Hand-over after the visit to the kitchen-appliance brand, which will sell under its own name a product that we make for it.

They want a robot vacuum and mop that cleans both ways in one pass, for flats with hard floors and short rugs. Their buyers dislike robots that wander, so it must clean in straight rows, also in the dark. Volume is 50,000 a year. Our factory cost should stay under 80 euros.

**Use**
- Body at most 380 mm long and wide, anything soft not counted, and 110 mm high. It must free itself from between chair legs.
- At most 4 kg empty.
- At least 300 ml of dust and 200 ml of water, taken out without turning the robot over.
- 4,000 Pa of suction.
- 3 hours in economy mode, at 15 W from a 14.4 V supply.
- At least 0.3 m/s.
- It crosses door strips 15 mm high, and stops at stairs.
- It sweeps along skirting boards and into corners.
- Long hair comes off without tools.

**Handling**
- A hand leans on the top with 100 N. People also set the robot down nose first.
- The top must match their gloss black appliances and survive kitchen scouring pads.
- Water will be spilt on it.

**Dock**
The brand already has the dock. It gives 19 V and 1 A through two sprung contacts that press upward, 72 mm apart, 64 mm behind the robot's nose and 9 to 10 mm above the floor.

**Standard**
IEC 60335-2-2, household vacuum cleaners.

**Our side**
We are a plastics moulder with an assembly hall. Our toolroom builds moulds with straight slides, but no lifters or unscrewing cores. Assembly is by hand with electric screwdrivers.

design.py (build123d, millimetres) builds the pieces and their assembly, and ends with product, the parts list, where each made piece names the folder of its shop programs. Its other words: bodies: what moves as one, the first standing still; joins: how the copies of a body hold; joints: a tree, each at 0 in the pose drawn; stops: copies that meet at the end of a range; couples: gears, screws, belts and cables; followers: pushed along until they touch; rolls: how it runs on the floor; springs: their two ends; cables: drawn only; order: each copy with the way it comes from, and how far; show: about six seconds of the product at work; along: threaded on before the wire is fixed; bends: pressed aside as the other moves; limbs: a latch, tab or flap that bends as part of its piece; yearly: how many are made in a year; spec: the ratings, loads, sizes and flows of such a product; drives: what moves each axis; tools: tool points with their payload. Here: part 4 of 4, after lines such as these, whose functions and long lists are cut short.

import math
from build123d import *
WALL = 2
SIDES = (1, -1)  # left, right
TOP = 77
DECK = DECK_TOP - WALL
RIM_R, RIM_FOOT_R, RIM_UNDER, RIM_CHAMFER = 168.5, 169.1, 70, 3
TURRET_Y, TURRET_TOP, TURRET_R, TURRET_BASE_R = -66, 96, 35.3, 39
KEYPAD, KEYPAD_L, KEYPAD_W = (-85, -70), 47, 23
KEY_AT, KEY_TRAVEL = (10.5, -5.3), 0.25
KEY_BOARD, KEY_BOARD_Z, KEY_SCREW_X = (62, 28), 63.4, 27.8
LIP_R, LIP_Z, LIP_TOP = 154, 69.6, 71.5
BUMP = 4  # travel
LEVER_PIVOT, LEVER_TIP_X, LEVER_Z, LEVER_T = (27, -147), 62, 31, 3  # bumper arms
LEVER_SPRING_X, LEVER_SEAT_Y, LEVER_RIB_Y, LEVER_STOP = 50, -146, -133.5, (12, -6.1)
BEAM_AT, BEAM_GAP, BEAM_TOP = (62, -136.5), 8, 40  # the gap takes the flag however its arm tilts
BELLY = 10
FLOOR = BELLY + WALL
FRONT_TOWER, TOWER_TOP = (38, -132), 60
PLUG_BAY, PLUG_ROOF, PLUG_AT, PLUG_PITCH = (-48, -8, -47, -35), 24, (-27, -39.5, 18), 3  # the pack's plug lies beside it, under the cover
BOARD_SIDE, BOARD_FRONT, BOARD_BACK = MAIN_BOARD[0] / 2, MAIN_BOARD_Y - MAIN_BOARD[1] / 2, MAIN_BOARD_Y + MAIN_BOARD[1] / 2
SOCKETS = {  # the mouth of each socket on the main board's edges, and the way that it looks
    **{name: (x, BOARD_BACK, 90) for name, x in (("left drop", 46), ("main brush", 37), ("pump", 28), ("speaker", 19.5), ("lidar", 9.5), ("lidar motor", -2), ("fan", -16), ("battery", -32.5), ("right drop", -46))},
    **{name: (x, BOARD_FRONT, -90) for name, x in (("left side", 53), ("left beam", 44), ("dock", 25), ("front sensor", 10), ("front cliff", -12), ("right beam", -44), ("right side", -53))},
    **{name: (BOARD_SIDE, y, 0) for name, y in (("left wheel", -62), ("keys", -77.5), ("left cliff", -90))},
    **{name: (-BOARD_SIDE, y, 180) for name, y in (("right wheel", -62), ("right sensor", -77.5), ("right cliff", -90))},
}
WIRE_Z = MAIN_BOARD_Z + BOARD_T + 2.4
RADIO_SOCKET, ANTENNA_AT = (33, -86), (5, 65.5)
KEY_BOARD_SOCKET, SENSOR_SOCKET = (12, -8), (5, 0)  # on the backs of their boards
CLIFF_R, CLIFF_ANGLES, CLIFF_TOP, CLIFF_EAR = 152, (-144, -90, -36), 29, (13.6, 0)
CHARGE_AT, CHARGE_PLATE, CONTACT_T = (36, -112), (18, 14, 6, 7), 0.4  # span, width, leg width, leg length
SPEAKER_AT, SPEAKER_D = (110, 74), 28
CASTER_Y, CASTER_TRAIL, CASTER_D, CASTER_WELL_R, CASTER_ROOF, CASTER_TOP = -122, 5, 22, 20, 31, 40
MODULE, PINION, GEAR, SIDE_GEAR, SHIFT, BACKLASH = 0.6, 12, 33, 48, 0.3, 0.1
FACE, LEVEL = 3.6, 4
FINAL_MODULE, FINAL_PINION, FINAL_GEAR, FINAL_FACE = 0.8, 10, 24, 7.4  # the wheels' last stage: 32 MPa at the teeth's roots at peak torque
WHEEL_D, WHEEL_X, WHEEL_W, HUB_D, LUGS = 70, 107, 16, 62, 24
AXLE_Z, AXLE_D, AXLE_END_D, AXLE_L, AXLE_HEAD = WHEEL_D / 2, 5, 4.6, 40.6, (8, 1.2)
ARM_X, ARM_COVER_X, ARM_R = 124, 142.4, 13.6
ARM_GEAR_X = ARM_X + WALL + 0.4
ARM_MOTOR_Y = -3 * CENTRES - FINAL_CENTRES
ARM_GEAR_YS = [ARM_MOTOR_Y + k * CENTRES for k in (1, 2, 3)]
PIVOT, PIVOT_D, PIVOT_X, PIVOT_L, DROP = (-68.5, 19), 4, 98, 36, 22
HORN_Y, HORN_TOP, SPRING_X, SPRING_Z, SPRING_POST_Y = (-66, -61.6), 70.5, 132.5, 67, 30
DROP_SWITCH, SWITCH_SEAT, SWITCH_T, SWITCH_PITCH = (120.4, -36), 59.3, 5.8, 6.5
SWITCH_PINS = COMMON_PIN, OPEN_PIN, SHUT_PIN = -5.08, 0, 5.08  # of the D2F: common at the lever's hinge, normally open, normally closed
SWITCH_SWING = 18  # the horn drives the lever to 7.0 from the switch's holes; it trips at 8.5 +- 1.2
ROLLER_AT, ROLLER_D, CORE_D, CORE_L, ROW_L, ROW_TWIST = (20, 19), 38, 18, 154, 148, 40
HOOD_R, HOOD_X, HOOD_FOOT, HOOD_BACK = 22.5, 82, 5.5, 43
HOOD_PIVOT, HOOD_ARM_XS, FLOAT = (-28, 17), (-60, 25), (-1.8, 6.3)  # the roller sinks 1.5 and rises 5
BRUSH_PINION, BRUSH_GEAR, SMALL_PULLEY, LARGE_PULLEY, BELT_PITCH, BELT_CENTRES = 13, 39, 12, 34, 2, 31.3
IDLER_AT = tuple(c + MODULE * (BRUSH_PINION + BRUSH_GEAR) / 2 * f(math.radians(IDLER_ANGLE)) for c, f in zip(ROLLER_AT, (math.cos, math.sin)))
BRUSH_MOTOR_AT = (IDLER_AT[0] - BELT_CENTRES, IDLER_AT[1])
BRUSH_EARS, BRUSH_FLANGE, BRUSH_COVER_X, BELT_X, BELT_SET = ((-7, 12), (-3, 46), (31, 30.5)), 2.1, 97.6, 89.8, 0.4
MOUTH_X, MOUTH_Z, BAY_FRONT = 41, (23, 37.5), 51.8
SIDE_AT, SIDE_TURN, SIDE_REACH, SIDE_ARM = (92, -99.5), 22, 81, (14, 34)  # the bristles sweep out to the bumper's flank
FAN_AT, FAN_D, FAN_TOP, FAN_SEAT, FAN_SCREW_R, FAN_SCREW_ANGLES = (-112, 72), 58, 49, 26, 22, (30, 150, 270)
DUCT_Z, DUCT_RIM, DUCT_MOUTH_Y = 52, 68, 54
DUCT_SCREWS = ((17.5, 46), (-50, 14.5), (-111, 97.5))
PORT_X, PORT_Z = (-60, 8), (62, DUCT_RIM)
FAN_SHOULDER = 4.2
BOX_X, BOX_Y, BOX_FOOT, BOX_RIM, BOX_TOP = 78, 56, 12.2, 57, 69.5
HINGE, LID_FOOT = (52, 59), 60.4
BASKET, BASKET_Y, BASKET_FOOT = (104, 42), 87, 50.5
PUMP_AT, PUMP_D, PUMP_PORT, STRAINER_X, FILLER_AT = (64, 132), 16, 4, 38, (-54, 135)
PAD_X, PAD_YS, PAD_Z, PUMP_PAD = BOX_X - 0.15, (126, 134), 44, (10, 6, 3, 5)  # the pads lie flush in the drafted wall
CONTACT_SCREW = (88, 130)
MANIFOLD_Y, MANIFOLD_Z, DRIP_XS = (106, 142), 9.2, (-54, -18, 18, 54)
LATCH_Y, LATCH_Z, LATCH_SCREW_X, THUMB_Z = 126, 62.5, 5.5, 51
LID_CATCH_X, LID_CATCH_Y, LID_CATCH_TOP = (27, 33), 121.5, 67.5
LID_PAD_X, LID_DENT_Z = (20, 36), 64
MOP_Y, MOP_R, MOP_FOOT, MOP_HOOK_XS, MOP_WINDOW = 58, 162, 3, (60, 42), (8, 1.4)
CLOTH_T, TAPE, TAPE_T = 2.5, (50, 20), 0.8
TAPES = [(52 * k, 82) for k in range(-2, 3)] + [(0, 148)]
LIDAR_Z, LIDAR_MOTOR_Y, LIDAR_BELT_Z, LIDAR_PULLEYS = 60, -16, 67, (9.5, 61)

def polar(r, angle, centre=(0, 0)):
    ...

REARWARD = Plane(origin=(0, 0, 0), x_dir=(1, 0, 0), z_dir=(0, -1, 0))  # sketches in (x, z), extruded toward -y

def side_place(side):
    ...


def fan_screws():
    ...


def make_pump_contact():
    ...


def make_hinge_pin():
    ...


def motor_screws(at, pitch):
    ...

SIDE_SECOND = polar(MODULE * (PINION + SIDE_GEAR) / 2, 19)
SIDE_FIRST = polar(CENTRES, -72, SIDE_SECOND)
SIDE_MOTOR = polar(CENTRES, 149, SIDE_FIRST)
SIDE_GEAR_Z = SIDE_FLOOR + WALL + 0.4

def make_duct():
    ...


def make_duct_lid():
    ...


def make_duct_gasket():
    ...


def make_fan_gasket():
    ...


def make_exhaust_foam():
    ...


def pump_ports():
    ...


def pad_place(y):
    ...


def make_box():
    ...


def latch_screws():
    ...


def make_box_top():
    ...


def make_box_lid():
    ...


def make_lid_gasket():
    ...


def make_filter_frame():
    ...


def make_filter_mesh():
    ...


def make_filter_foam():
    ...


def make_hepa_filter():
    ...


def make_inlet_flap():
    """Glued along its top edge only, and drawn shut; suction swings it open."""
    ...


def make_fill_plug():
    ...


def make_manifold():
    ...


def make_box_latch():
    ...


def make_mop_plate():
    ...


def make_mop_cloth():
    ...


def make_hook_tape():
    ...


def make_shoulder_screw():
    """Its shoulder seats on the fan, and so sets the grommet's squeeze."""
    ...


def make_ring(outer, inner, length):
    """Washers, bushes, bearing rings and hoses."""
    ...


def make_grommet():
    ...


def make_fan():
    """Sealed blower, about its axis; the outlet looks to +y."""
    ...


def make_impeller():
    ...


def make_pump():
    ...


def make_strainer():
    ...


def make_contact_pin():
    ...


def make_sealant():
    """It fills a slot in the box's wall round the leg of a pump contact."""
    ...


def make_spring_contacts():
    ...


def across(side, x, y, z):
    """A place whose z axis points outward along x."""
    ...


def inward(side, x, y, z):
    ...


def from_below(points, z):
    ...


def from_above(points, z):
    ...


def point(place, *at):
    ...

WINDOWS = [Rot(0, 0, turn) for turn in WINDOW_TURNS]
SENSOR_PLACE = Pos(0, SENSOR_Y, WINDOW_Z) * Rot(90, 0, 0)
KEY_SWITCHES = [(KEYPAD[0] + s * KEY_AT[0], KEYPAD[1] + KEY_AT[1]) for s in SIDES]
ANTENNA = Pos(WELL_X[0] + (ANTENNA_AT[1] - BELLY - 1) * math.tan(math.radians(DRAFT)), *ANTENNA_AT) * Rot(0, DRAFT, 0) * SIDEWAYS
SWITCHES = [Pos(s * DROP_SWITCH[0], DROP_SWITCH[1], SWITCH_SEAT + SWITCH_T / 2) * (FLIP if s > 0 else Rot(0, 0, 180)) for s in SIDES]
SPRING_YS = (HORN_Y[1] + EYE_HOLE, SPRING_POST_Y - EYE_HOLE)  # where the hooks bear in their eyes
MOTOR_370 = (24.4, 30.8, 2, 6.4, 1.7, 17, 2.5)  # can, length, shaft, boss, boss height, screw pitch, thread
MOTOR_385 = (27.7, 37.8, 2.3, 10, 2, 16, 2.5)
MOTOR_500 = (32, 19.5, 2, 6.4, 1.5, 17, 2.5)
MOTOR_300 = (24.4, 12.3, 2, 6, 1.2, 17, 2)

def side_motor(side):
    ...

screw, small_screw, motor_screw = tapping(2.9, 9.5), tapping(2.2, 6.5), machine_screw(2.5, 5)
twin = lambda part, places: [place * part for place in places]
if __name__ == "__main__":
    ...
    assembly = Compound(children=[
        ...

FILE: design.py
        Pos(*FAN_AT) * make_fan(),  # Fan-1
        Pos(*FAN_AT) * make_impeller(),  # Fan impeller-1
        *twin(make_grommet(), from_above(fan_screws(), FAN_SEAT)),  # Fan grommet
        *twin(make_shoulder_screw(), from_below(fan_screws(), FAN_SEAT + 1.5 - FAN_SHOULDER)),  # Fan screw
        Pos(*FAN_AT, FAN_TOP) * make_fan_gasket(),  # Fan gasket-1
        Pos(-93, 118.5, 40.5) * REARWARD.location * make_exhaust_foam(),  # Exhaust foam-1
        Pos() * make_duct(),  # Duct-1
        Pos() * make_duct_lid(),  # Duct lid-1
        Pos(0, DUCT_MOUTH_Y + 3, 0) * REARWARD.location * make_duct_gasket(),  # Duct gasket-1
        *twin(small_screw, from_below(DUCT_SCREWS, DUCT_RIM - WALL)),  # Duct screw
        Pos() * make_spring_contacts(),  # Spring contacts-1
        *twin(make_contact_pin(), [across(1, PAD_X, y, PAD_Z + 1) for y in PAD_YS]),  # Spring contact pin
        Pos(*CONTACT_SCREW, PAD_Z - 2) * small_screw,  # Contact screw-1
        Pos() * make_box(),  # Box-1
        Pos() * make_box_top(),  # Box top-1
        Pos() * make_manifold(),  # Manifold-1
        Pos(*PUMP_AT) * make_pump(),  # Pump-1
        *twin(make_ring(5, 3, 9.5), from_above(pump_ports(), BOX_FOOT + 3)),  # Pump hose
        Pos(STRAINER_X, PUMP_AT[1] + PUMP_PORT, BOX_FOOT + WALL) * make_strainer(),  # Strainer-1
        *twin(make_pump_contact(), [pad_place(y).location for y in PAD_YS]),  # Pump contact
        *twin(make_sealant(), [pad_place(y).location * Rot(0, 0, a) for y in PAD_YS for a in (0, 180)]),  # Contact sealant
        Pos(0, BOX_Y + WALL + 0.8, 0) * REARWARD.location * make_inlet_flap(),  # Inlet flap-1
        Pos(*FILLER_AT) * make_fill_plug(),  # Fill plug-1
        Pos() * make_box_latch(),  # Box latch-1
        *twin(small_screw, from_above(latch_screws(), LATCH_Z + WALL)),  # Latch screw
        Pos(0, 0, BOX_RIM + WALL) * make_lid_gasket(),  # Lid gasket-1
        Pos() * make_box_lid(),  # Box lid-1
        *twin(make_hinge_pin(), [inward(s, BOX_X - 1, *HINGE) for s in SIDES]),  # Hinge pin
        Pos() * make_filter_frame(),  # Filter frame-1
        Pos(0, 0, BASKET_FOOT + 1.5) * make_filter_mesh(),  # Filter mesh-1
        Pos(0, 0, BASKET_FOOT + 2) * make_filter_foam(),  # Filter foam-1
        Pos(0, 0, BASKET_FOOT + 4) * make_hepa_filter(),  # HEPA filter-1
        Pos() * make_mop_plate(),  # Mop plate-1
        *twin(make_hook_tape(), from_above(TAPES, MOP_FOOT)),  # Hook tape
        Pos(0, 0, MOP_FOOT - CLOTH_T) * make_mop_cloth(),  # Mop cloth-1
    ])


# ---------------------------------------------------------------- product

def copies(name, *numbers):
    return [f"{name}-{n}" for n in numbers]


def every(name, count, first=1):
    return copies(name, *range(first, first + count))


def ones(*names):
    return [f"{name}-1" for name in names]


def made(material, finish, *names, **more):
    return {name: {"folder": name.lower().replace(" ", "_"), "material": material, "finish": finish, **more} for name in names}


def standard(size, *names):
    return {name: {"bought": size} for name in names}


def unit(name, material, finish, grams, **more):
    return {"bought": name, "material": material, "finish": finish, "grams": grams, **more}


def tapped(d, pitch, places, z0, z1):
    return [{"male": False, "d": d, "pitch": pitch, "from": [x, y, z0], "to": [x, y, z1]} for x, y in places]


def motor(name, sold_as, sizes, grams):
    threads = tapped(sizes[6], {2: 0.4, 2.5: 0.45}[sizes[6]], motor_screws((0, 0), sizes[5]), 0, -3.5)
    return {name: unit(sold_as, "steel", "zinc steel", grams, threads=threads), f"{name} shaft": unit(sold_as, "steel", "steel", 0.3)}


def hinge(name, on, moves, at, axis, **more):
    return {"name": name, "type": "hinge", "on": on, "moves": moves, "at": list(at), "axis": list(axis), **more}


def put(names, way, travel=40, **more):
    return {"put": names if isinstance(names, list) else [names], "from": list(way), "travel": travel, **more}


def group(name, first, *steps):
    return {"group": name, "steps": [{"put": first if isinstance(first, list) else [first]}, *steps]}


X, Y, UP, DOWN, MINUS_X, MINUS_Y = (1, 0, 0), (0, 1, 0), (0, 0, 1), (0, 0, -1), (-1, 0, 0), (0, -1, 0)
HANDS = ("left", "right")
GLOSS, BLACK, SMOKE = "#0c0c0d paint", "#1c1c1e plastic", "#55585c plastic"  # the gloss matches the glass, and lies under a UV-cured hard coat
FAN, LIDAR = "brushless fan motor 14.4 V 40 W with impeller, scroll and driver, 30000 rpm, 4000 Pa", "360 degree lidar scanner 5 V 1.5 W, with coupled coils and index ring"
DROP_SWITCH_NAME, KEY_SWITCH_NAME = "microswitch D2F size with simulated roller lever, 30 V 0.1 A", "tactile switch 6 x 6 x 5, surface mount, 1.6 N, 24 V"
CONTACT_BLOCK = "spring-loaded contact block, 2 domed pins, 1.5 mm stroke, 1 A"
BATTERY_PLUG = "wire-to-wire plug and socket, 3 pins of 3 mm pitch, 8 A, keyed and latched, UL 94 V-0"
LEVER_SWING, LID_SWING, LATCH_SWING, CATCH_SWING, BOX_OUT = 7, 100, 5, 4, 135

PIECES = {
    **made("ABS", BLACK, "Chassis", "Bumper strip", "Left arm case", "Right arm case", "Wheel", "Brush hood", "Brush case", "Duct", "Duct lid", "Box lid", "Pivot clip", "Manifold", "Roller plug",
           "Splash cover", "Boot frame"),
    **made("ABS V0", BLACK, "Battery cover"),
    **made("ABS", GLOSS, "Top frame"),
    **made("PC-ABS", GLOSS, "Bumper", "Turret cover"),
    **made("ABS", SMOKE, "Box", "Box top", "Brush guard", "Mop plate", "Roller core"),
    **made("ABS", "#58a8dc plastic", "Filter frame"),
    **made("PC", GLOSS, "Keypad bezel", "Power key", "Dock key"),
    **made("PC", "#34362f plastic", "Window"),
    **made("PC", "#dfe6f5 plastic", "Light guide"),
    **made("acetal (POM)", "white plastic", "Motor pinion", "Compound gear", "Final gear", "Axle gear", "Side gear", "Motor pulley", "Pulley gear", "Roller gear", "Lidar pulley"),
    **made("acetal (POM)", BLACK, "Left bumper arm", "Right bumper arm", "Caster roller"),
    **made("ABS", "#e07820 plastic", "Roller cap"),
    **made("acetal (POM)", "#e07820 plastic", "Box latch"),
    **made("PA6", BLACK, "Caster fork", "Left arm cover", "Right arm cover", "Brush cover", "Side case", "Side cover", "Side brush"),
    **made("PC", BLACK, "Left wheel bracket", "Right wheel bracket"),
    **made("TPU", "#5a5c5e rubber", "Tyre"),
    **made("rubber EPDM", "black rubber", "Bumper band", "Dust boot", "Guard lip", "Inlet flap", "Ranger hood"),
    **made("TPU", "#e07820 rubber", "Roller blade"),
    **made("silicone", "dark grey rubber", "Fill plug"),
    **made("foam", "dark grey foam", "Inlet gasket", "Lid gasket", "Duct gasket", "Fan gasket", "Exhaust foam", "Filter foam"),  # the gaskets are of a soft polyurethane grade, 12 kPa at 30 %
    **made("fabric", "#9db4cc fabric", "Mop cloth"),
    **made("fabric", "white fabric", "Filter mesh"),
    **made("foam", "black foam", "Plate film"),
    **made("aluminium 5052-H32", GLOSS, "Turret disc"),
    **made("brass C260", "nickel", "Charge contact", "Pump contact"),
    **made("cold-heading steel C10C", "zinc steel", "Axle", "Caster stem", "Caster pin", "Roller pin"),
    **made("cold-heading steel C10C", "nickel", "Hinge pin"),
    **made("mild steel S235", "zinc steel", "Counterweight"),
    **made("spring steel", "steel", "Wheel spring", "Bumper spring"),
    **made("FR4", "green", "Main board", "Key board", "Sensor board"),
    **standard("TAPPING 2.9x9.5", "Body screw", "Lidar screw", "Arm screw", "Cover screw", "Bracket screw", "Side case screw", "Clip screw"),
    **standard("TAPPING 2x10", "Switch screw"),
    **standard("TAPPING 2.9x25", "Weight screw"),
    **standard("TAPPING 2.2x5", "Sensor screw"),
    **standard("TAPPING 2.2x8", "Board screw"),
    **standard("TAPPING 2.2x6.5", "Turret screw", "Key board screw", "Cliff screw", "Arm cover screw", "Brush cover screw", "Brush case screw",
               "Side brush screw", "Duct screw", "Latch screw", "Contact screw"),
    **standard("ISO7045 M2.5x5", "Wheel motor screw", "Brush motor screw", "Side motor screw"),  # with a locking patch
    **standard("ISO7045 M2x4", "Lidar motor screw"),
    **standard("ISO7089 M3", "Arm washer"),
    **standard("DIN6799 3.2", "Caster clip"),
    **standard("ISO2338 2x14", "Gear pin"),
    **standard("ISO2338 2x16", "Side pin"),
    **standard("ISO2338 2x18", "Final pin"),
    **standard("ISO2338 3x16", "Idler pin", "Hood pin"),
    **standard("ISO2338 4x36", "Pivot pin"),
    **standard("BEARING 685", "Axle bearing inner", "Axle bearing outer"),
    **{name: unit("sealed stainless ball bearing S6801-2RS, 12 x 21 x 5", "stainless steel 440C", "stainless steel", 3) for name in ("Roller bearing inner", "Roller bearing outer")},
    **motor("Wheel motor", "brushed DC motor 370, 12 V, 6000 rpm, with magnetic disc encoder", MOTOR_370, 56),
    **motor("Brush motor", "brushed DC motor RS-385, 12 V, 9500 rpm", MOTOR_385, 75),
    **motor("Side motor", "brushed DC motor 500, 12 V, 5600 rpm", MOTOR_500, 45),
    **motor("Lidar motor", "brushed DC motor RF-300, 5 V, 4200 rpm", MOTOR_300, 21),
    "Strip screw": unit("countersunk tapping screw ISO 7050, 2.2 x 6.5", "steel", "zinc steel", 0.15, threads=[{"male": True, "d": 2.2, "pitch": -0.8, "from": [0, 0, -1], "to": [0, 0, -6.5]}]),
    "Fan screw": unit("shoulder screw M3 x 4.5, shoulder 4 x 4.2, with a locking patch", "steel", "zinc steel", 1.2,
                      threads=[{"male": True, "d": 3, "pitch": 0.5, "from": [0, 0, -FAN_SHOULDER], "to": [0, 0, -FAN_SHOULDER - 4.5]}]),
    "Battery plug": unit(BATTERY_PLUG, "PA6", "white plastic", 0.8),
    "Battery socket": unit(BATTERY_PLUG, "PA6", "white plastic", 0.8),
    "Top plate": unit("toughened glass 311 x 3, black on the back, cut to size", "glass", "#0c0c0d paint", 525),
    "Fan": unit(FAN, "PBT", "black plastic", 125, threads=tapped(3, 0.5, [polar(FAN_SCREW_R, a) for a in FAN_SCREW_ANGLES], FAN_SEAT + 1.5, FAN_SEAT + 7)),
    "Fan impeller": unit(FAN, "PBT", "grey plastic", 25),
    "Lidar base": unit(LIDAR, "PC", "black plastic", 75),
    "Lidar head": unit(LIDAR, "PC", "black plastic", 70),
    "Arm seal": unit("O-ring 57 x 1.5, silicone 40 Shore A", "silicone", "black rubber", 0.4),
    "Lidar belt": unit("round rubber belt 1.5 x 210", "rubber", "black rubber", 0.4, flexible=True),
    "Brush belt": unit("timing belt round-tooth 2 mm, 6 wide, endless, 110 long, 55 teeth", "rubber", "black rubber", 0.9, flexible=True),
    "Battery": unit("lithium-ion battery pack 14.4 V 3200 mAh, four 18650 cells, with protection board and thermistor", "cells in PVC sleeve", "#1f6fd8 plastic", 205),
    "Pump": unit("diaphragm water pump 5 V 0.8 W", "PBT", "white plastic", 14),
    "Pump hose": unit("silicone hose 3 x 5", "silicone", "white rubber", 0.2),
    "Strainer": unit("inlet strainer 10 mm", "ABS", "white plastic", 0.3),
    "Spring contacts": unit(CONTACT_BLOCK, "PBT", "black plastic", 1.1),
    "Spring contact pin": unit(CONTACT_BLOCK, "brass", "gold", 0.2),
    "Antenna": unit("self-adhesive foil antenna 2.4 GHz, 40 x 10, with coaxial lead", "polyimide", "black plastic", 0.5),
    "Speaker": unit("voice speaker 28 mm, 8 ohm, 1 W", "zinc steel", "zinc steel", 5.5),
    "Cliff sensor": unit("infrared cliff sensor module 3.3 V", "PC", "#3a1820 plastic", 2.5),
    "Beam sensor": unit("slotted photo interrupter 3.3 V, 8 mm gap", "PC", "black plastic", 1),
    "Drop switch": unit(DROP_SWITCH_NAME, "PBT", "black plastic", 0.5),
    "Drop switch lever": unit(DROP_SWITCH_NAME, "stainless steel 301", "stainless steel", 0.1),
    "Key switch": unit(KEY_SWITCH_NAME, "PA6", "black plastic", 0.25),
    "Key switch button": unit(KEY_SWITCH_NAME, "POM", "grey plastic", 0.04),
    "Fan grommet": unit("rubber grommet for a 6 mm hole, 4 mm bore, 1.5 mm panel", "rubber", "black rubber", 0.2),
    "Roller bush": unit("sintered bronze bush 3 x 6 x 4", "sintered bronze", "bronze", 0.6),
    "Bristle row": unit("nylon bristle tufts with wire staples, 7.5 mm trim", "nylon", "#303034 plastic", 2.5),
    "Side tuft": unit("nylon bristle tuft, 67 long, with a fused root", "nylon", "black plastic", 0.5),
    "Contact sealant": unit("epoxy potting compound", "epoxy", BLACK, 0.01),
    "HEPA filter": unit("pleated HEPA filter cassette 101 x 39 x 7.5, with a foam edge band", "filter paper", "white", 8),
    "Hook tape": unit("hook-and-loop tape 20 wide, self-adhesive", "nylon fabric", "black fabric", 0.6),
}

BODIES = {
    "frame": ones("Chassis"),
    "bumper": ones("Bumper", "Bumper band", "Bumper strip") + every("Strip screw", 6) + every("Window", 2) + every("Sensor board", 2) + every("Ranger hood", 2) + every("Sensor screw", 4),
    "lidar head": ones("Lidar head"),
    "lidar rotor": ones("Lidar motor shaft", "Lidar pulley"),
    "impeller": ones("Fan impeller"),
    "caster fork": ones("Caster fork", "Caster stem", "Caster clip", "Caster pin"),
    "caster roller": ones("Caster roller"),
    "brush frame": ones("Brush hood", "Brush case", "Brush cover", "Brush motor", "Idler pin", "Brush belt", "Roller bearing outer", "Roller bush", "Roller cap", "Brush guard", "Guard lip")
    + every("Brush cover screw", 3) + every("Brush case screw", 2) + every("Brush motor screw", 2),
    "brush rotor": ones("Brush motor shaft", "Motor pulley"),
    "brush idler": ones("Pulley gear"),
    "roller": ones("Roller gear", "Roller bearing inner", "Roller core", "Roller plug", "Roller pin", "Roller blade") + every("Bristle row", 2),
    "box": ones("Box", "Box top", "Manifold", "Pump", "Strainer", "Inlet flap", "Fill plug", "Box latch", "Lid gasket", "Mop plate", "Mop cloth")
    + ones("Filter frame", "Filter mesh", "Filter foam", "HEPA filter")
    + every("Pump hose", 2) + every("Pump contact", 2) + every("Contact sealant", 4) + every("Latch screw", 2) + every("Hinge pin", 2) + every("Hook tape", len(TAPES)),
    "lid": ones("Box lid"),
    "power key": ["Power key-1", "Key switch button-1"],
    "dock key": ["Dock key-1", "Key switch button-2"],
}

JOINS = [
    ["Plate film-1", "Top frame-1", "glue"], ["Top plate-1", "Plate film-1", "glue"], ["Turret disc-1", "Turret cover-1", "glue"], ["Light guide-1", "Keypad bezel-1", "glue"],
    ["Lidar pulley-1", "Lidar motor shaft-1", "press"], ["Bumper band-1", "Bumper-1", "glue"], ["Speaker-1", "Chassis-1", "glue"], ["Antenna-1", "Chassis-1", "glue"],
    ["Caster stem-1", "Caster fork-1", "press"], ["Caster pin-1", "Caster fork-1", "press"], ["Caster clip-1", "Caster stem-1", "snap"],
    ["Motor pulley-1", "Brush motor shaft-1", "press"], ["Idler pin-1", "Brush case-1", "press"], ["Roller bearing outer-1", "Brush case-1", "press"],
    ["Roller gear-1", "Roller bearing inner-1", "press"], ["Roller plug-1", "Roller core-1", "glue"], ["Roller pin-1", "Roller plug-1", "press"],
    ["Roller bush-1", "Roller cap-1", "press"], ["Brush guard-1", "Brush hood-1", "snap"], ["Guard lip-1", "Brush guard-1", "glue"],
    ["Boot frame-1", "Chassis-1", "glue"], ["Dust boot-1", "Boot frame-1", "press"],  # the boot's front cuff grips the spigot of the floating hood in the same way
    ["Inlet gasket-1", "Boot frame-1", "glue"], ["Duct lid-1", "Duct-1", "weld"], ["Duct gasket-1", "Duct-1", "glue"], ["Fan gasket-1", "Fan-1", "glue"], ["Exhaust foam-1", "Chassis-1", "glue"],
    ["Box top-1", "Box-1", "weld"], ["Manifold-1", "Box-1", "weld"],  # ultrasonic
    ["Strainer-1", "Box-1", "glue"], ["Inlet flap-1", "Box-1", "glue"], ["Roller blade-1", "Roller core-1", "overmould"],
    ["Fill plug-1", "Box top-1", "press"], ["Lid gasket-1", "Box top-1", "glue"], ["Filter frame-1", "Lid gasket-1", "rests"], ["HEPA filter-1", "Filter frame-1", "press"],
    ["Mop plate-1", "Manifold-1", "snap"], ["Power key-1", "Key switch button-1", "rests"], ["Dock key-1", "Key switch button-2", "rests"],
    *[[c, "Roller core-1", "press"] for c in every("Bristle row", 2)],
    *[[f"Ranger hood-{n}", f"Sensor board-{n}", "glue"] for n in (1, 2)],
    *[[c, "Chassis-1", "glue"] for c in every("Beam sensor", 2) + every("Charge contact", 2)],
    *[[c, "Bumper-1", "glue"] for c in every("Window", 2)],
    *[[c, "Spring contacts-1", "press"] for c in every("Spring contact pin", 2)],
    *[[c, "Key board-1", "solder"] for c in every("Key switch", 2)],
    *[[c, "Box-1", "glue"] for c in every("Pump contact", 2) + every("Contact sealant", 4)],
    *[[c, other, "press"] for c in every("Pump hose", 2) for other in ones("Box", "Pump")],
    *[[c, "Box top-1", "press"] for c in every("Hinge pin", 2)],
    *[[c, other, how] for c in every("Hook tape", len(TAPES)) for other, how in (("Mop plate-1", "glue"), ("Mop cloth-1", "sew"))],  # the hooks grip the cloth, which peels off
]

JOINTS = [
    {"name": "bumper", "type": "slide", "on": "frame", "moves": "bumper", "at": [0, FRONT_TOWER[1], LIP_Z], "axis": list(Y), "range": [0, BUMP]},
    hinge("lidar", "frame", "lidar head", (0, TURRET_Y, LIDAR_BELT_Z), UP),
    hinge("lidar rotor", "frame", "lidar rotor", (0, LIDAR_MOTOR_Y, LIDAR_BELT_Z), UP),
    hinge("fan", "frame", "impeller", (*FAN_AT, FAN_SEAT), UP),
    hinge("caster swivel", "frame", "caster fork", (0, CASTER_Y, CASTER_ROOF), UP),
    hinge("caster roller", "caster fork", "caster roller", (0, CASTER_Y + CASTER_TRAIL, CASTER_D / 2), X),
    hinge("brush float", "frame", "brush frame", (0, *HOOD_PIVOT), X, range=list(FLOAT), lifted=True, holds_by="load"),  # as drawn, the floor carries it by the bristles and the lip
    hinge("main brush", "brush frame", "roller", (0, *ROLLER_AT), X),
    hinge("brush idler", "brush frame", "brush idler", (BELT_X, *IDLER_AT), X),
    hinge("brush rotor", "brush frame", "brush rotor", (BELT_X, *BRUSH_MOTOR_AT), X),
    {"name": "box", "type": "slide", "on": "frame", "moves": "box", "at": [0, 100, BOX_FOOT], "axis": list(Y), "range": [0, BOX_OUT], "comes_out": True, "after": {"latch": LATCH_SWING}},
    hinge("lid", "box", "lid", (0, *HINGE), X, range=[0, LID_SWING], after={"latch": LATCH_SWING, "box": BOX_OUT, "lid catch": CATCH_SWING}, holds_by=ones("Box lid", "Box latch")),
    *[{"name": name, "type": "slide", "on": "frame", "moves": name, "at": [*at, TOP], "axis": list(DOWN), "range": [0, KEY_TRAVEL]} for name, at in zip(("power key", "dock key"), KEY_SWITCHES)],
]
COUPLES = [
    {"follows": "lidar rotor", "drive": "lidar", "between": ones("Lidar pulley", "Lidar head"), "belt": "Lidar belt-1"},
    {"follows": "brush idler", "drive": "main brush", "ratio": -BRUSH_GEAR / BRUSH_PINION, "between": ones("Pulley gear", "Roller gear")},
    {"follows": "brush rotor", "drive": "brush idler", "between": ones("Motor pulley", "Pulley gear"), "belt": "Brush belt-1"},
]
DRIVES = [
    {"joint": "lidar", "by": ones("Lidar motor", "Lidar motor shaft"), "rated": 0.003, "peak": 0.012, "speed": 1800},
    {"joint": "fan", "by": ones("Fan", "Fan impeller"), "rated": 0.0085, "peak": 0.03, "speed": 180000},
    {"joint": "main brush", "by": ones("Brush motor", "Brush motor shaft"), "rated": 0.055, "peak": 0.16, "speed": 6000},
]
STOPS = [{"joint": "brush float", "at": FLOAT[0], "between": ones("Brush hood", "Chassis")}, {"joint": "brush float", "at": FLOAT[1], "between": ones("Brush hood", "Duct")},
         *[{"joint": "bumper", "at": at, "between": ones("Bumper", "Top frame")} for at in (0, BUMP)]]
FOLLOWERS, SPRINGS, MODULES = [], [], []

for n, (s, hand) in enumerate(zip(SIDES, HANDS), 1):
    out, inside, Hand = (s, 0, 0), (-s, 0, 0), hand.capitalize()
    case, cover, bracket, lever = ones(f"{Hand} arm case", f"{Hand} arm cover", f"{Hand} wheel bracket", f"{Hand} bumper arm")
    own = lambda *names: [f"{name}-{n}" for name in names]
    share = lambda name, count: every(name, count, count * (n - 1) + 1)
    gears, side_gears, pins = share("Compound gear", 2) + own("Final gear"), every("Compound gear", 2, 3 + 2 * n), share("Gear pin", 2) + own("Final pin")
    wheel_pinion, side_pinion = copies("Motor pinion", n, n + 2)
    arm, wheel, brush = f"{hand} arm", f"{hand} wheel", f"{hand} side brush"

    BODIES |= {
        arm: [case, cover, *own("Arm seal", "Wheel motor", "Axle bearing outer"), *share("Arm cover screw", 4), *share("Wheel motor screw", 2), *pins],
        wheel: own("Wheel", "Tyre", "Axle", "Axle gear", "Axle bearing inner"),
        f"{hand} wheel rotor": [wheel_pinion, *own("Wheel motor shaft")],
        **{f"{hand} gear {k}": [gear] for k, gear in enumerate(gears, 1)},
        brush: own("Side gear", "Side brush", "Side brush screw") + share("Side tuft", 2),
        f"{hand} side rotor": [side_pinion, *own("Side motor shaft")],
        **{f"{hand} side gear {k}": [gear] for k, gear in enumerate(side_gears, 1)},
        f"{hand} bumper arm": [lever],
        f"{hand} drop lever": own("Drop switch lever"),
    }
    JOINS += [
        [*own("Tyre", "Wheel"), "overmould"], *[[f"Axle-{n}", c, "press"] for c in own("Wheel", "Axle gear", "Axle bearing inner")],
        *[[c, case, "press"] for c in own("Axle bearing outer") + pins],
        [wheel_pinion, f"Wheel motor shaft-{n}", "press"], [side_pinion, f"Side motor shaft-{n}", "press"],
        *[[c, f"Side case-{n}", "press"] for c in share("Side pin", 2)], *[[c, f"Side brush-{n}", "glue"] for c in share("Side tuft", 2)],
    ]
    JOINTS += [
        hinge(f"{hand} suspension", "frame", arm, (s * ARM_X, *PIVOT), MINUS_X, range=[0, DROP], lifted=True, holds_by="load"),
        hinge(wheel, arm, wheel, (s * WHEEL_X, 0, AXLE_Z), X),
        *[hinge(f"{hand} gear {k}", arm, f"{hand} gear {k}", (s * ARM_GEAR_X, y, AXLE_Z), X) for k, y in enumerate(ARM_GEAR_YS, 1)],
        hinge(f"{hand} wheel rotor", arm, f"{hand} wheel rotor", (s * ARM_GEAR_X, ARM_MOTOR_Y, AXLE_Z), X),
        hinge(brush, "frame", brush, (s * SIDE_AT[0], SIDE_AT[1], SIDE_GEAR_Z), UP),
        *[hinge(f"{hand} side {part}", "frame", f"{hand} side {part}", point(side_place(s), *at, SIDE_GEAR_Z + FACE), UP)
          for part, at in (("gear 2", SIDE_SECOND), ("gear 1", SIDE_FIRST), ("rotor", SIDE_MOTOR))],
        hinge(f"{hand} bumper arm", "frame", f"{hand} bumper arm", (s * LEVER_PIVOT[0], LEVER_PIVOT[1], LEVER_Z), (0, 0, s), range=[0, LEVER_SWING]),
        hinge(f"{hand} drop lever", "frame", f"{hand} drop lever", point(SWITCHES[n - 1], -5.4, 5.3, 0), (0, 0, s), range=[0, SWITCH_SWING + 1]),
    ]
    for names, wheels, ratios in (([wheel, f"{hand} gear 3", f"{hand} gear 2", f"{hand} gear 1", f"{hand} wheel rotor"], [f"Axle gear-{n}", *gears[::-1], wheel_pinion],
                                   [FINAL_GEAR / FINAL_PINION] + [GEAR / PINION] * 3),
                                  ([brush, f"{hand} side gear 2", f"{hand} side gear 1", f"{hand} side rotor"], [f"Side gear-{n}", *side_gears[::-1], side_pinion],
                                   [SIDE_GEAR / PINION] + [GEAR / PINION] * 2)):
        COUPLES += [{"follows": names[k + 1], "drive": names[k], "ratio": -ratio, "between": [wheels[k + 1], wheels[k]]} for k, ratio in enumerate(ratios)]
    DRIVES += [{"joint": wheel, "by": own("Wheel motor", "Wheel motor shaft"), "rated": 0.15, "peak": 0.54, "speed": 590},
               {"joint": brush, "by": own("Side motor", "Side motor shaft"), "rated": 0.03, "peak": 0.09, "speed": 960}]
    STOPS += [{"joint": f"{hand} suspension", "at": at, "between": [case, bracket]} for at in (0, DROP)]
    FOLLOWERS += [{"joint": f"{hand} bumper arm", "between": [lever, "Bumper-1"], "toward": -1},
                  {"joint": f"{hand} drop lever", "between": [f"Drop switch lever-{n}", case], "toward": -1}]
    SPRINGS += [{"copy": f"Wheel spring-{n}", "from": [arm, [s * SPRING_X, SPRING_YS[0], SPRING_Z]], "to": ["frame", [s * SPRING_X, SPRING_YS[1], SPRING_Z]]},
                {"copy": f"Bumper spring-{n}", "from": [f"{hand} bumper arm", [s * LEVER_SPRING_X, LEVER_SEAT_Y, LEVER_Z + LEVER_T / 2]],
                 "to": ["frame", [s * LEVER_SPRING_X, LEVER_RIB_Y, LEVER_Z + LEVER_T / 2]]}]
    MODULES += [
        group(f"{hand} wheel motor", own("Wheel motor", "Wheel motor shaft")),
        group(f"{hand} wheel", own("Wheel"), put(own("Tyre"), out, in_place="poured"), put(own("Axle"), inside, 45)),  # the tyre is injected over the wheel
        group(arm, case, put(own("Axle bearing inner", "Axle bearing outer"), inside), put(pins, out), put(f"@{hand} wheel motor", inside),
              put(share("Wheel motor screw", 2), out), put(wheel_pinion, out), *[put(gear, out) for gear in gears], put(f"@{hand} wheel", inside, 45), put(own("Axle gear"), out),
              put(own("Arm seal"), out), put(cover, out), put(share("Arm cover screw", 4), out), put(own("Pivot pin"), inside, 45)),
        group(f"{hand} bracket", bracket, put(own("Drop switch", "Drop switch lever"), UP), put(share("Switch screw", 2), UP)),
        group(f"{hand} side motor", own("Side cover"), put(own("Side motor", "Side motor shaft"), UP), put(share("Side motor screw", 2), DOWN), put(side_pinion, DOWN)),
        group(f"{hand} side drive", own("Side case"), put(share("Side pin", 2), UP), put(own("Side gear"), UP), put(side_gears[1], UP), put(side_gears[0], UP), put(f"@{hand} side motor", UP)),
        group(brush, own("Side brush"), put(share("Side tuft", 2), DOWN)),
        group(f"sensor {n}", own("Sensor board"), put(own("Ranger hood"), point(WINDOWS[n - 1], *MINUS_Y))),
        group(f"window {n}", own("Window"), put(f"@sensor {n}", point(WINDOWS[n - 1], *Y)), put(share("Sensor screw", 2), point(WINDOWS[n - 1], *Y))),
    ]

ORDER = [
    *MODULES,
    group("roller plug", "Roller plug-1", put("Roller pin-1", X)),
    group("roller", "Roller core-1", put("Roller blade-1", UP, in_place="poured"), put("Bristle row-1", Y), put("Bristle row-2", MINUS_Y), put("@roller plug", MINUS_X)),  # the blades are injected over the core
    group("roller cap", "Roller cap-1", put("Roller bush-1", X)),
    group("capped roller", "@roller", put("@roller cap", MINUS_X)),
    group("brush drive", "Brush case-1", put(ones("Roller bearing inner", "Roller bearing outer"), MINUS_X), put("Idler pin-1", X), put(ones("Brush motor", "Brush motor shaft"), MINUS_X),
          put(every("Brush motor screw", 2), X), put("Roller gear-1", X), put("Pulley gear-1", X), put("Motor pulley-1", X), put("Brush belt-1", X, in_place="wound"),
          put("Brush cover-1", X), put(every("Brush cover screw", 3), X)),

    group("brush module", "Brush hood-1", put("@capped roller", DOWN), put("Hood pin-1", MINUS_X), put("Hood pin-2", MINUS_X), put("@brush drive", X, 60), {"put": ["Brush case screw-1"], "path": [[-8, 0, 0], [0, 0, -30]]},
          {"put": ["Brush case screw-2"], "path": [[-8, 0, 0], [0, 0, 30]]}, put("Dust boot-1", Y)),
    group("guard", "Brush guard-1", put("Guard lip-1", DOWN)),
    group("caster", "Caster fork-1", put("Caster stem-1", DOWN), put("Caster roller-1", DOWN), put("Caster pin-1", X)),
    group("bumper", "Bumper-1", *[put(f"@window {n}", point(w, *Y)) for n, w in enumerate(WINDOWS, 1)], put("Bumper band-1", UP, 70)),
    group("lidar", ones("Lidar base", "Lidar head"), put(ones("Lidar motor", "Lidar motor shaft"), DOWN), put(every("Lidar motor screw", 2), UP), put("Lidar pulley-1", UP), put("Lidar belt-1", UP, in_place="wound")),
    group("key board", "Key board-1", *[put(copies("Key switch", n) + copies("Key switch button", n), UP) for n in (1, 2)]),
    group("keypad", "Keypad bezel-1", put("Light guide-1", DOWN), put("Power key-1", DOWN), put("Dock key-1", DOWN)),
    group("duct", "Duct-1", put("Duct lid-1", UP), put("Duct gasket-1", Y)),
    group("top", "Top frame-1", put("Plate film-1", UP), put("Top plate-1", UP), put("Turret cover-1", UP), put("Turret disc-1", UP), put(every("Turret screw", 4), DOWN),
          put("@keypad", DOWN, 70), put("@key board", DOWN, 70), put(every("Key board screw", 2), DOWN), put("@lidar", DOWN, 80), put(every("Lidar screw", 4), DOWN),
          put("@duct", DOWN, 70), put(every("Duct screw", 3), DOWN)),
    group("filter", "Filter frame-1", put("Filter mesh-1", UP), put("Filter foam-1", UP), put("HEPA filter-1", UP)),
    group("mop", "Mop plate-1", put(every("Hook tape", len(TAPES)), DOWN), put("Mop cloth-1", DOWN)),
    group("box", "Box-1", put("Manifold-1", DOWN), put("Strainer-1", UP, 50), put(every("Pump contact", 2), X), put(every("Contact sealant", 4), MINUS_X, 10, in_place="poured"),
          put(every("Pump hose", 2), UP, 50), put("Pump-1", UP, 50), put("Inlet flap-1", UP, 50),
          put("Box top-1", UP), put("Fill plug-1", UP), put("Lid gasket-1", UP), put("@filter", UP), put("Box lid-1", UP), put("Hinge pin-1", X), put("Hinge pin-2", MINUS_X),
          put("Box latch-1", UP), put(every("Latch screw", 2), UP), put("@mop", DOWN)),
    {"put": ["Chassis-1"]},
    put(every("Cliff sensor", 3), UP, 60), put(every("Cliff screw", 3), UP, 60), put(every("Beam sensor", 2), UP, 60), put(every("Charge contact", 2), DOWN), put("Speaker-1", UP, 70), put(["Spring contacts-1", *every("Spring contact pin", 2)], UP), put("Contact screw-1", UP),
    put("Antenna-1", MINUS_X), put("@caster", DOWN, 50), put("Caster clip-1", X, 12),
    put("@brush module", UP, 80), put(every("Pivot clip", 2), UP, 60), put(every("Clip screw", 2), UP, 60), put("Boot frame-1", Y), put("Inlet gasket-1", Y),
    *[put(f"@{hand} side drive", UP, 80) for hand in HANDS], put(every("Side case screw", 4), UP),
    *[put(f"@{hand} {part}", UP, 80) for part in ("arm", "bracket") for hand in HANDS],
    put(every("Bracket screw", 6), DOWN, 50), put(every("Wheel spring", 2), UP, in_place="threaded"),  # each hook is threaded through its eye
    put(every("Fan grommet", 3), UP, 50), put(ones("Fan", "Fan impeller"), UP, 70), put(every("Fan screw", 3), DOWN), put("Fan gasket-1", UP), put("Exhaust foam-1", UP, 60),
    put(ones("Left bumper arm", "Right bumper arm"), UP, 50), put(every("Arm washer", 2), UP), put(every("Arm screw", 2), UP), put(every("Bumper spring", 2), UP),
    put("Main board-1", UP), put("Splash cover-1", UP), put(every("Board screw", 4), UP), put("Counterweight-1", UP), put(every("Weight screw", 2), UP),
    put("@bumper", UP, 70), put("@top", UP, 70), put(every("Body screw", 6), DOWN, 60), put("Bumper strip-1", DOWN), put(every("Strip screw", 6), DOWN),
    put("Battery-1", DOWN), put(ones("Battery plug", "Battery socket"), DOWN), put("Battery cover-1", DOWN), put(every("Cover screw", 3), DOWN),
    put("@guard", DOWN), *[put(f"@{hand} side brush", DOWN) for hand in HANDS], put(every("Side brush screw", 2), DOWN),
    put("@box", Y, BOX_OUT),
]


def lead(d, finish, *corners, start="frame", end="frame"):
    """A cable of straight runs with rounded corners; its first point lies on the body `start`."""
    points = [Vector(c) for c in corners]
    ways = [(b - a).normalized() for a, b in zip(points, points[1:])]
    through = [(points[0], ways[0])]
    for k, (corner, before, after) in enumerate(zip(points[1:], ways, ways[1:]), 1):
        room = min((corner - through[-1][0]).length, (points[k + 1] - corner).length * (1 if k == len(ways) - 1 else 0.6))
        reach = min(3.6 * d * math.tan(math.radians(before.get_angle(after)) / 2), room)
        through += [(at, way) for at, way in ((corner - before * reach, before), (corner + after * reach, after)) if (at - through[-1][0]).length > 0.5]
    through = [p for p in through if (p[0] - points[-1]).length > 0.5] + [(points[-1], ways[-1])]
    return {"d": d, "finish": finish, "through": [[end if k else start, [round(c, 2) for c in at], [round(c, 3) for c in way]] for k, (at, way) in enumerate(through)]}


def pair(d, *corners, heads=((), ()), finishes=("red plastic", "black plastic"), **bodies):
    """Two leads side by side; before that, each may leave its terminal by corners of its own."""
    return [lead(d, finish, *head, *[Vector(c) + Vector(1, 1, 1) * s * 0.45 * d for c in corners], **bodies) for s, finish, head in zip(SIDES, finishes, heads)]


def plugged(name, out=8, z=WIRE_Z):
    """The last straight of a cable, into its socket on the main board."""
    x, y, way = SOCKETS[name]
    return [(*polar(out, way, (x, y)), z), (*polar(-3, way, (x, y)), z)]


def socket_x(name):
    return SOCKETS[name][0]


# Supply rails
#   14.4 V  battery pack, by its plug with a third lead for the thermistor, through a 7 A fuse and the main switch: 1 A in the economy mode, 4.7 A with all at full power, 6 A at the peak
#           the switch is a MOSFET that the power key turns on and the controller holds; off, it leaves no load on the pack
#   19 V    dock contacts, 1 A, into the charger on the main board
#   5 V     step-down converter, 3 A, fed through a diode each from 14.4 V and from the dock, so that a flat robot starts and charges
#   3.3 V   linear regulator from 5 V, 0.8 A
# Loads, their driver or input on the main board, and their cable
#   wheel motors, 2     14.4 V, limited to 0.94 A; an H-bridge each; twin lead with a loop for the arm's swing
#   encoders, 2         3.3 V; timer inputs; four-core cable beside the motor's lead
#   main brush motor    14.4 V, 2 A; low-side MOSFET with shunt; twin lead
#   side motors, 2      14.4 V, 0.4 A; low-side MOSFET with shunt; twin lead
#   fan                 14.4 V, 2.8 A; its own driver, PWM output and tacho input; four-core cable
#   lidar motor         5 V, 0.2 A; low-side MOSFET; twin lead
#   lidar scanner       5 V, 0.3 A; serial port of the navigation module; four-core cable
#   pump                5 V, 0.2 A; low-side MOSFET; twin lead to the spring contacts, twin lead in the box; an input senses its winding, and no drive starts without the box
#   speaker             5 V class-D amplifier; twin lead
#   drop switches, 2    inputs with pull-ups; twin lead on the common and normally closed pins, so that a dropped wheel or a broken lead stops the bridges
#   cliff sensors, 3    3.3 V; analogue inputs; four-core cable
#   beam sensors, 2     3.3 V; inputs with pull-ups; three-core cable
#   sensor boards, 2    3.3 V; I2C and dock receiver input; supply and signal cable, six cores, with a loop for the bumper's travel
#   key board           3.3 V; two key inputs (the power key switches on and off) and three lamp outputs; supply and signal cable, seven cores
#   antenna             navigation module; coaxial lead
# The leads of lidar, lidar motor and key board have service loops: they are plugged in with the top held 150 mm over the chassis
# Every cable ends in a keyed plug at its board, and plugs that fit each other's sockets have the same supply; these plugs are left off
SHEATH, HIGH_Z = "grey plastic", 57
BRUSH_TAGS = [point(across(1, HOOD_X, *BRUSH_MOTOR_AT), s * MOTOR_385[0] / 3, 0, -MOTOR_385[1] - 2.5) for s in SIDES]
LIDAR_TAGS = [(s * MOTOR_300[0] / 3, LIDAR_MOTOR_Y, LIDAR_Z - MOTOR_300[1] - 2.5) for s in SIDES]
DOCK_LEGS = [(s * (CHARGE_AT[0] - CHARGE_PLATE[0] / 2 + 0.2), CHARGE_AT[1], BELLY - CONTACT_T + CHARGE_PLATE[3]) for s in SIDES]
FRONT_PLUG, RIGHT_PLUG = [[point(w * SENSOR_PLACE, *SENSOR_SOCKET, -k) for k in (4, 13)] for w in WINDOWS]
KEY_PLUG = (KEYPAD[0] + KEY_BOARD_SOCKET[0], KEYPAD[1] + KEY_BOARD_SOCKET[1])

SUPPLY_AND_SIGNALS, BLACK_AND_RED = ("red plastic", SHEATH), ("black plastic", "red plastic")

CABLES = [
    lead(1.3, "red plastic", DOCK_LEGS[0], (*DOCK_LEGS[0][:2], 24), (26, -122, 34), *plugged("dock", 8)),
    lead(1.3, "black plastic", DOCK_LEGS[1], (*DOCK_LEGS[1][:2], 35), (23, CHARGE_AT[1], 35), (23, -123, 35), *[(x - 2, y, z) for x, y, z in plugged("dock", 9)]),
    lead(2.6, "black plastic", (*polar(14, -60, FAN_AT), 22.5), (-99, 49.5, 22.5), (-99, -17, 22.5), (-84, -17, 42), (socket_x("fan") - 12, -17, 45), *plugged("fan", 14, WIRE_Z + 1)),
    lead(1.8, SHEATH, (0, TURRET_Y - 29, HIGH_Z), (0, -106, HIGH_Z), (58, -106, HIGH_Z), (58, -34, HIGH_Z + 0.5), (socket_x("lidar") + 8, -32, HIGH_Z + 0.5), *plugged("lidar", 11)),
    *pair(1, (-16, -7, 48), (-75, -7, 54), (-75, -23, 52), (-16, -27, 52), *plugged("lidar motor", 9), heads=[[tag, (*tag[:2], 40 + t), (tag[0] - 3, -7 + t, 40 + t)] for tag, t in zip(LIDAR_TAGS, SIDES)]),
    *pair(1.3, *plugged("main brush", 6), heads=[[tag, (x, *tag[1:]), (x, y, z)] for tag, (x, y, z) in zip(BRUSH_TAGS, ((31, -20, 44), (35, -27, 42)))], start="brush frame"),
    *pair(1, (97, 50, HIGH_Z - 1), (97, -17, HIGH_Z - 1), (socket_x("speaker"), -17, HIGH_Z - 1), *plugged("speaker", 14),
          heads=[[(SPEAKER_AT[0] + s * 2, SPEAKER_AT[1] - 8.5, z) for z in (FLOOR + 4.2, 26)] for s in SIDES]),
    *pair(1, (93, 100, HIGH_Z + 4), (93, -22, HIGH_Z + 4), (socket_x("pump") + 12, -22, HIGH_Z + 4), (socket_x("pump"), -27, HIGH_Z - 3), *plugged("pump", 9),
          heads=[[(x, y, PAD_Z + 1) for x in (BOX_X + 7.6, far)] for y, far in zip(PAD_YS[::-1], (95, 92))]),
    *[lead(0.8, finish, (PUMP_AT[0] + math.sqrt((PUMP_D / 2) ** 2 - (y - PUMP_AT[1]) ** 2), y, PAD_Z + 8), (75, y, PAD_Z + 8), (75, y, PAD_Z + 5), start="box", end="box")
      for y, finish in zip(PAD_YS, ("black plastic", "red plastic"))],
    lead(1.8, SHEATH, (0, -CLIFF_R, CLIFF_TOP + 5), (0, -CLIFF_R, 42), (-5, -132, WIRE_Z + 2), *plugged("front cliff", 9)),
    *pair(1.5, *FRONT_PLUG, (12, -143, 50), (5, -133, 49), *plugged("front sensor", 9), finishes=SUPPLY_AND_SIGNALS, start="bumper"),
    *pair(1.5, *RIGHT_PLUG, (-100, -88, 51), (-84, -79, 47), *plugged("right sensor"), finishes=SUPPLY_AND_SIGNALS, start="bumper"),
    *pair(1.5, (*KEY_PLUG, KEY_BOARD_Z - 3), (*KEY_PLUG, 53), (-60, -92, 59), (-52, -111, 63), (60, -111, 63), (70, -93, 59), *plugged("keys", 12), finishes=SUPPLY_AND_SIGNALS),
    lead(1.1, "black plastic", point(ANTENNA, -19, 0, -1), point(ANTENNA, -25, 0, -1), (67, -45, 67), (67, -71, 49), (*RADIO_SOCKET, 49), (*RADIO_SOCKET, WIRE_Z + 0.8)),
]
for k, (d, finish) in zip((-1, 0, 1), ((1.6, "red plastic"), (1, "white plastic"), (1.6, "black plastic"))):
    (x, y, z), near, far = PLUG_AT, PLUG_BAY[1] - 2, PLUG_BAY[0] + 3.6
    z, rise, pin = z + k * PLUG_PITCH, -24 - 2.2 * k, socket_x("battery") - 3.96 * k
    CABLES += [lead(d, finish, (near, PLUG_BAY[2] - 0.5, z), (near, y, z), (x + 11, y, z)),
               lead(d, finish, (x - 11, y, z), (far, y, z), (far, rise, z), (far, rise, 34), (pin, rise, WIRE_Z + 2), (pin, BOARD_BACK - 10, WIRE_Z + 2))]
for n, (s, hand) in enumerate(zip(SIDES, HANDS)):
    cliff, encoder, wheel_y = polar(CLIFF_R, CLIFF_ANGLES[2 - 2 * n]), s * (ARM_X - MOTOR_370[1] - 2.7), SOCKETS[f"{hand} wheel"][1]
    side_tags = [point(side_motor(s), t * s * MOTOR_500[0] / 3, 0, -MOTOR_500[1] - 2.5) for t in SIDES]
    pins = [(s * (DROP_SWITCH[0] + x), DROP_SWITCH[1] + 5, SWITCH_SEAT + SWITCH_T / 2) for x in (SHUT_PIN, COMMON_PIN)]
    CABLES += [
        *[lead(d, finish, (encoder, y, z), (s * 85, y, z), (s * 77, y + bow, z + rise), (s * 66, wheel_y + s * pin, WIRE_Z), (s * (BOARD_SIDE - 3), wheel_y + s * pin, WIRE_Z), start=f"{hand} arm")
          for d, finish, y, z, bow, rise, pin in ((1.1, "red plastic", ARM_MOTOR_Y - s * 8.1, AXLE_Z, 4, -9, -5), (1.1, "black plastic", ARM_MOTOR_Y + s * 8.1, AXLE_Z, 4, -9, -3),
                                                  (1.6, SHEATH, ARM_MOTOR_Y, AXLE_Z + 9, 9, 11, 2))],
        *pair(0.9, (s * 100, -28.4, 64), (socket_x(f"{hand} drop"), -29, HIGH_Z - 3), *[(x - 0.6, y, z) for x, y, z in plugged(f"{hand} drop", 7)], finishes=BLACK_AND_RED,
              heads=[[pin, (pin[0], -28.4 + t * 0.4, pin[2] + 2.4 + t * 0.4)] for pin, t in zip(pins, SIDES)]),
        *pair(1, (socket_x(f"{hand} side"), BOARD_FRONT - 8, 60), *plugged(f"{hand} side"), finishes=BLACK_AND_RED, heads=[[tag, (*tag[:2], 60 + t * 0.8)] for tag, t in zip(side_tags, SIDES)]),
        lead(1.8, SHEATH, (*cliff, CLIFF_TOP + 5), (*cliff, 41), (s * 100, -84, 42), (s * 75, -84, WIRE_Z), *plugged(f"{hand} cliff", 6)),
        lead(1.5, SHEATH, (s * BEAM_AT[0], BEAM_AT[1] + 3, BEAM_TOP), (s * BEAM_AT[0], BEAM_AT[1] + 3, WIRE_Z + 4), (s * 52, -127, WIRE_Z), *plugged(f"{hand} beam", 7)),
    ]

product = {
    "name": "Robot vacuum and mop",
    "yearly": 50000,
    "pieces": PIECES,
    "bodies": BODIES,
    "joins": JOINS,
    "joints": JOINTS,
    "stops": STOPS,
    "couples": COUPLES,
    "followers": FOLLOWERS,
    "springs": SPRINGS,
    "drives": DRIVES,
    "limbs": [{"name": "latch", "of": "Box latch-1", "box": [[-11, LATCH_Y + 5, THUMB_Z - 1], [11, RIM_R + 2, DECK]], "at": [0, LATCH_Y + 5, LATCH_Z + 1], "axis": list(MINUS_X), "range": [0, LATCH_SWING]},
              {"name": "lid catch", "of": "Box latch-1", "box": [[11, LID_CATCH_Y - 3, LATCH_Z - 1], [LID_PAD_X[1] + 1, LID_CATCH_Y + 3, BOX_TOP + 1]],
               "at": [11, LID_CATCH_Y + 1, LATCH_Z + 2], "axis": list(UP), "range": [0, CATCH_SWING]}],
    "bends": [["Dust boot-1", "Brush hood-1"]],
    "rolls": {"along": list(MINUS_Y), "wheels": [["left wheel", "Tyre-1"], ["right wheel", "Tyre-2"], ["caster roller", "Caster roller-1"]]},
    "cables": CABLES,
    "order": ORDER,
    "tools": [{"on": "Box-1", "at": [0, 110, 35], "payload_kg": 0.35}],  # a full tank and a full bin
    "show": [{"move": {"power key": KEY_TRAVEL}, "seconds": 0.3},
             {"move": {"power key": 0, "roll": 300, "lidar": 1440, "main brush": 2160, "left side brush": -720, "right side brush": 720, "fan": 3600}, "seconds": 3, "steady": True},
             {"move": {"bumper": BUMP}, "seconds": 0.4},
             {"move": {"bumper": 0, "roll": 100, "lidar": 2520, "main brush": 3600, "left side brush": -1260, "right side brush": 1260, "fan": 6000}, "seconds": 2.5, "steady": True}],
    "spec": {"grams": 3250, "size": [345, 344, TURRET_TOP], "volts": 14.4, "watts": 15, "run_hours": 3,
             "loads": [{"on": "Top plate-1", "newtons": 100, "way": list(DOWN), "at": [0, 20, TOP]}],  # a hand leans on it
             "flows": [{"of": "air", "bar": 0.04, "in": [0, HOOD_BACK - 1, sum(MOUTH_Z) / 2], "out": [0, BOX_Y + 1, sum(MOUTH_Z) / 2], "bore": 12},
                       {"of": "air", "bar": 0.04, "in": [sum(PORT_X) / 2, BOX_Y + 1, sum(PORT_Z) / 2], "out": [*FAN_AT, FAN_TOP - 1], "bore": 6},
                       {"of": "water", "bar": 0.1, "in": [STRAINER_X, PUMP_AT[1] + PUMP_PORT, BOX_FOOT + 1], "out": [DRIP_XS[0], PUMP_AT[1] - PUMP_PORT, MANIFOLD_Z + 0.7], "bore": 1}]},
}
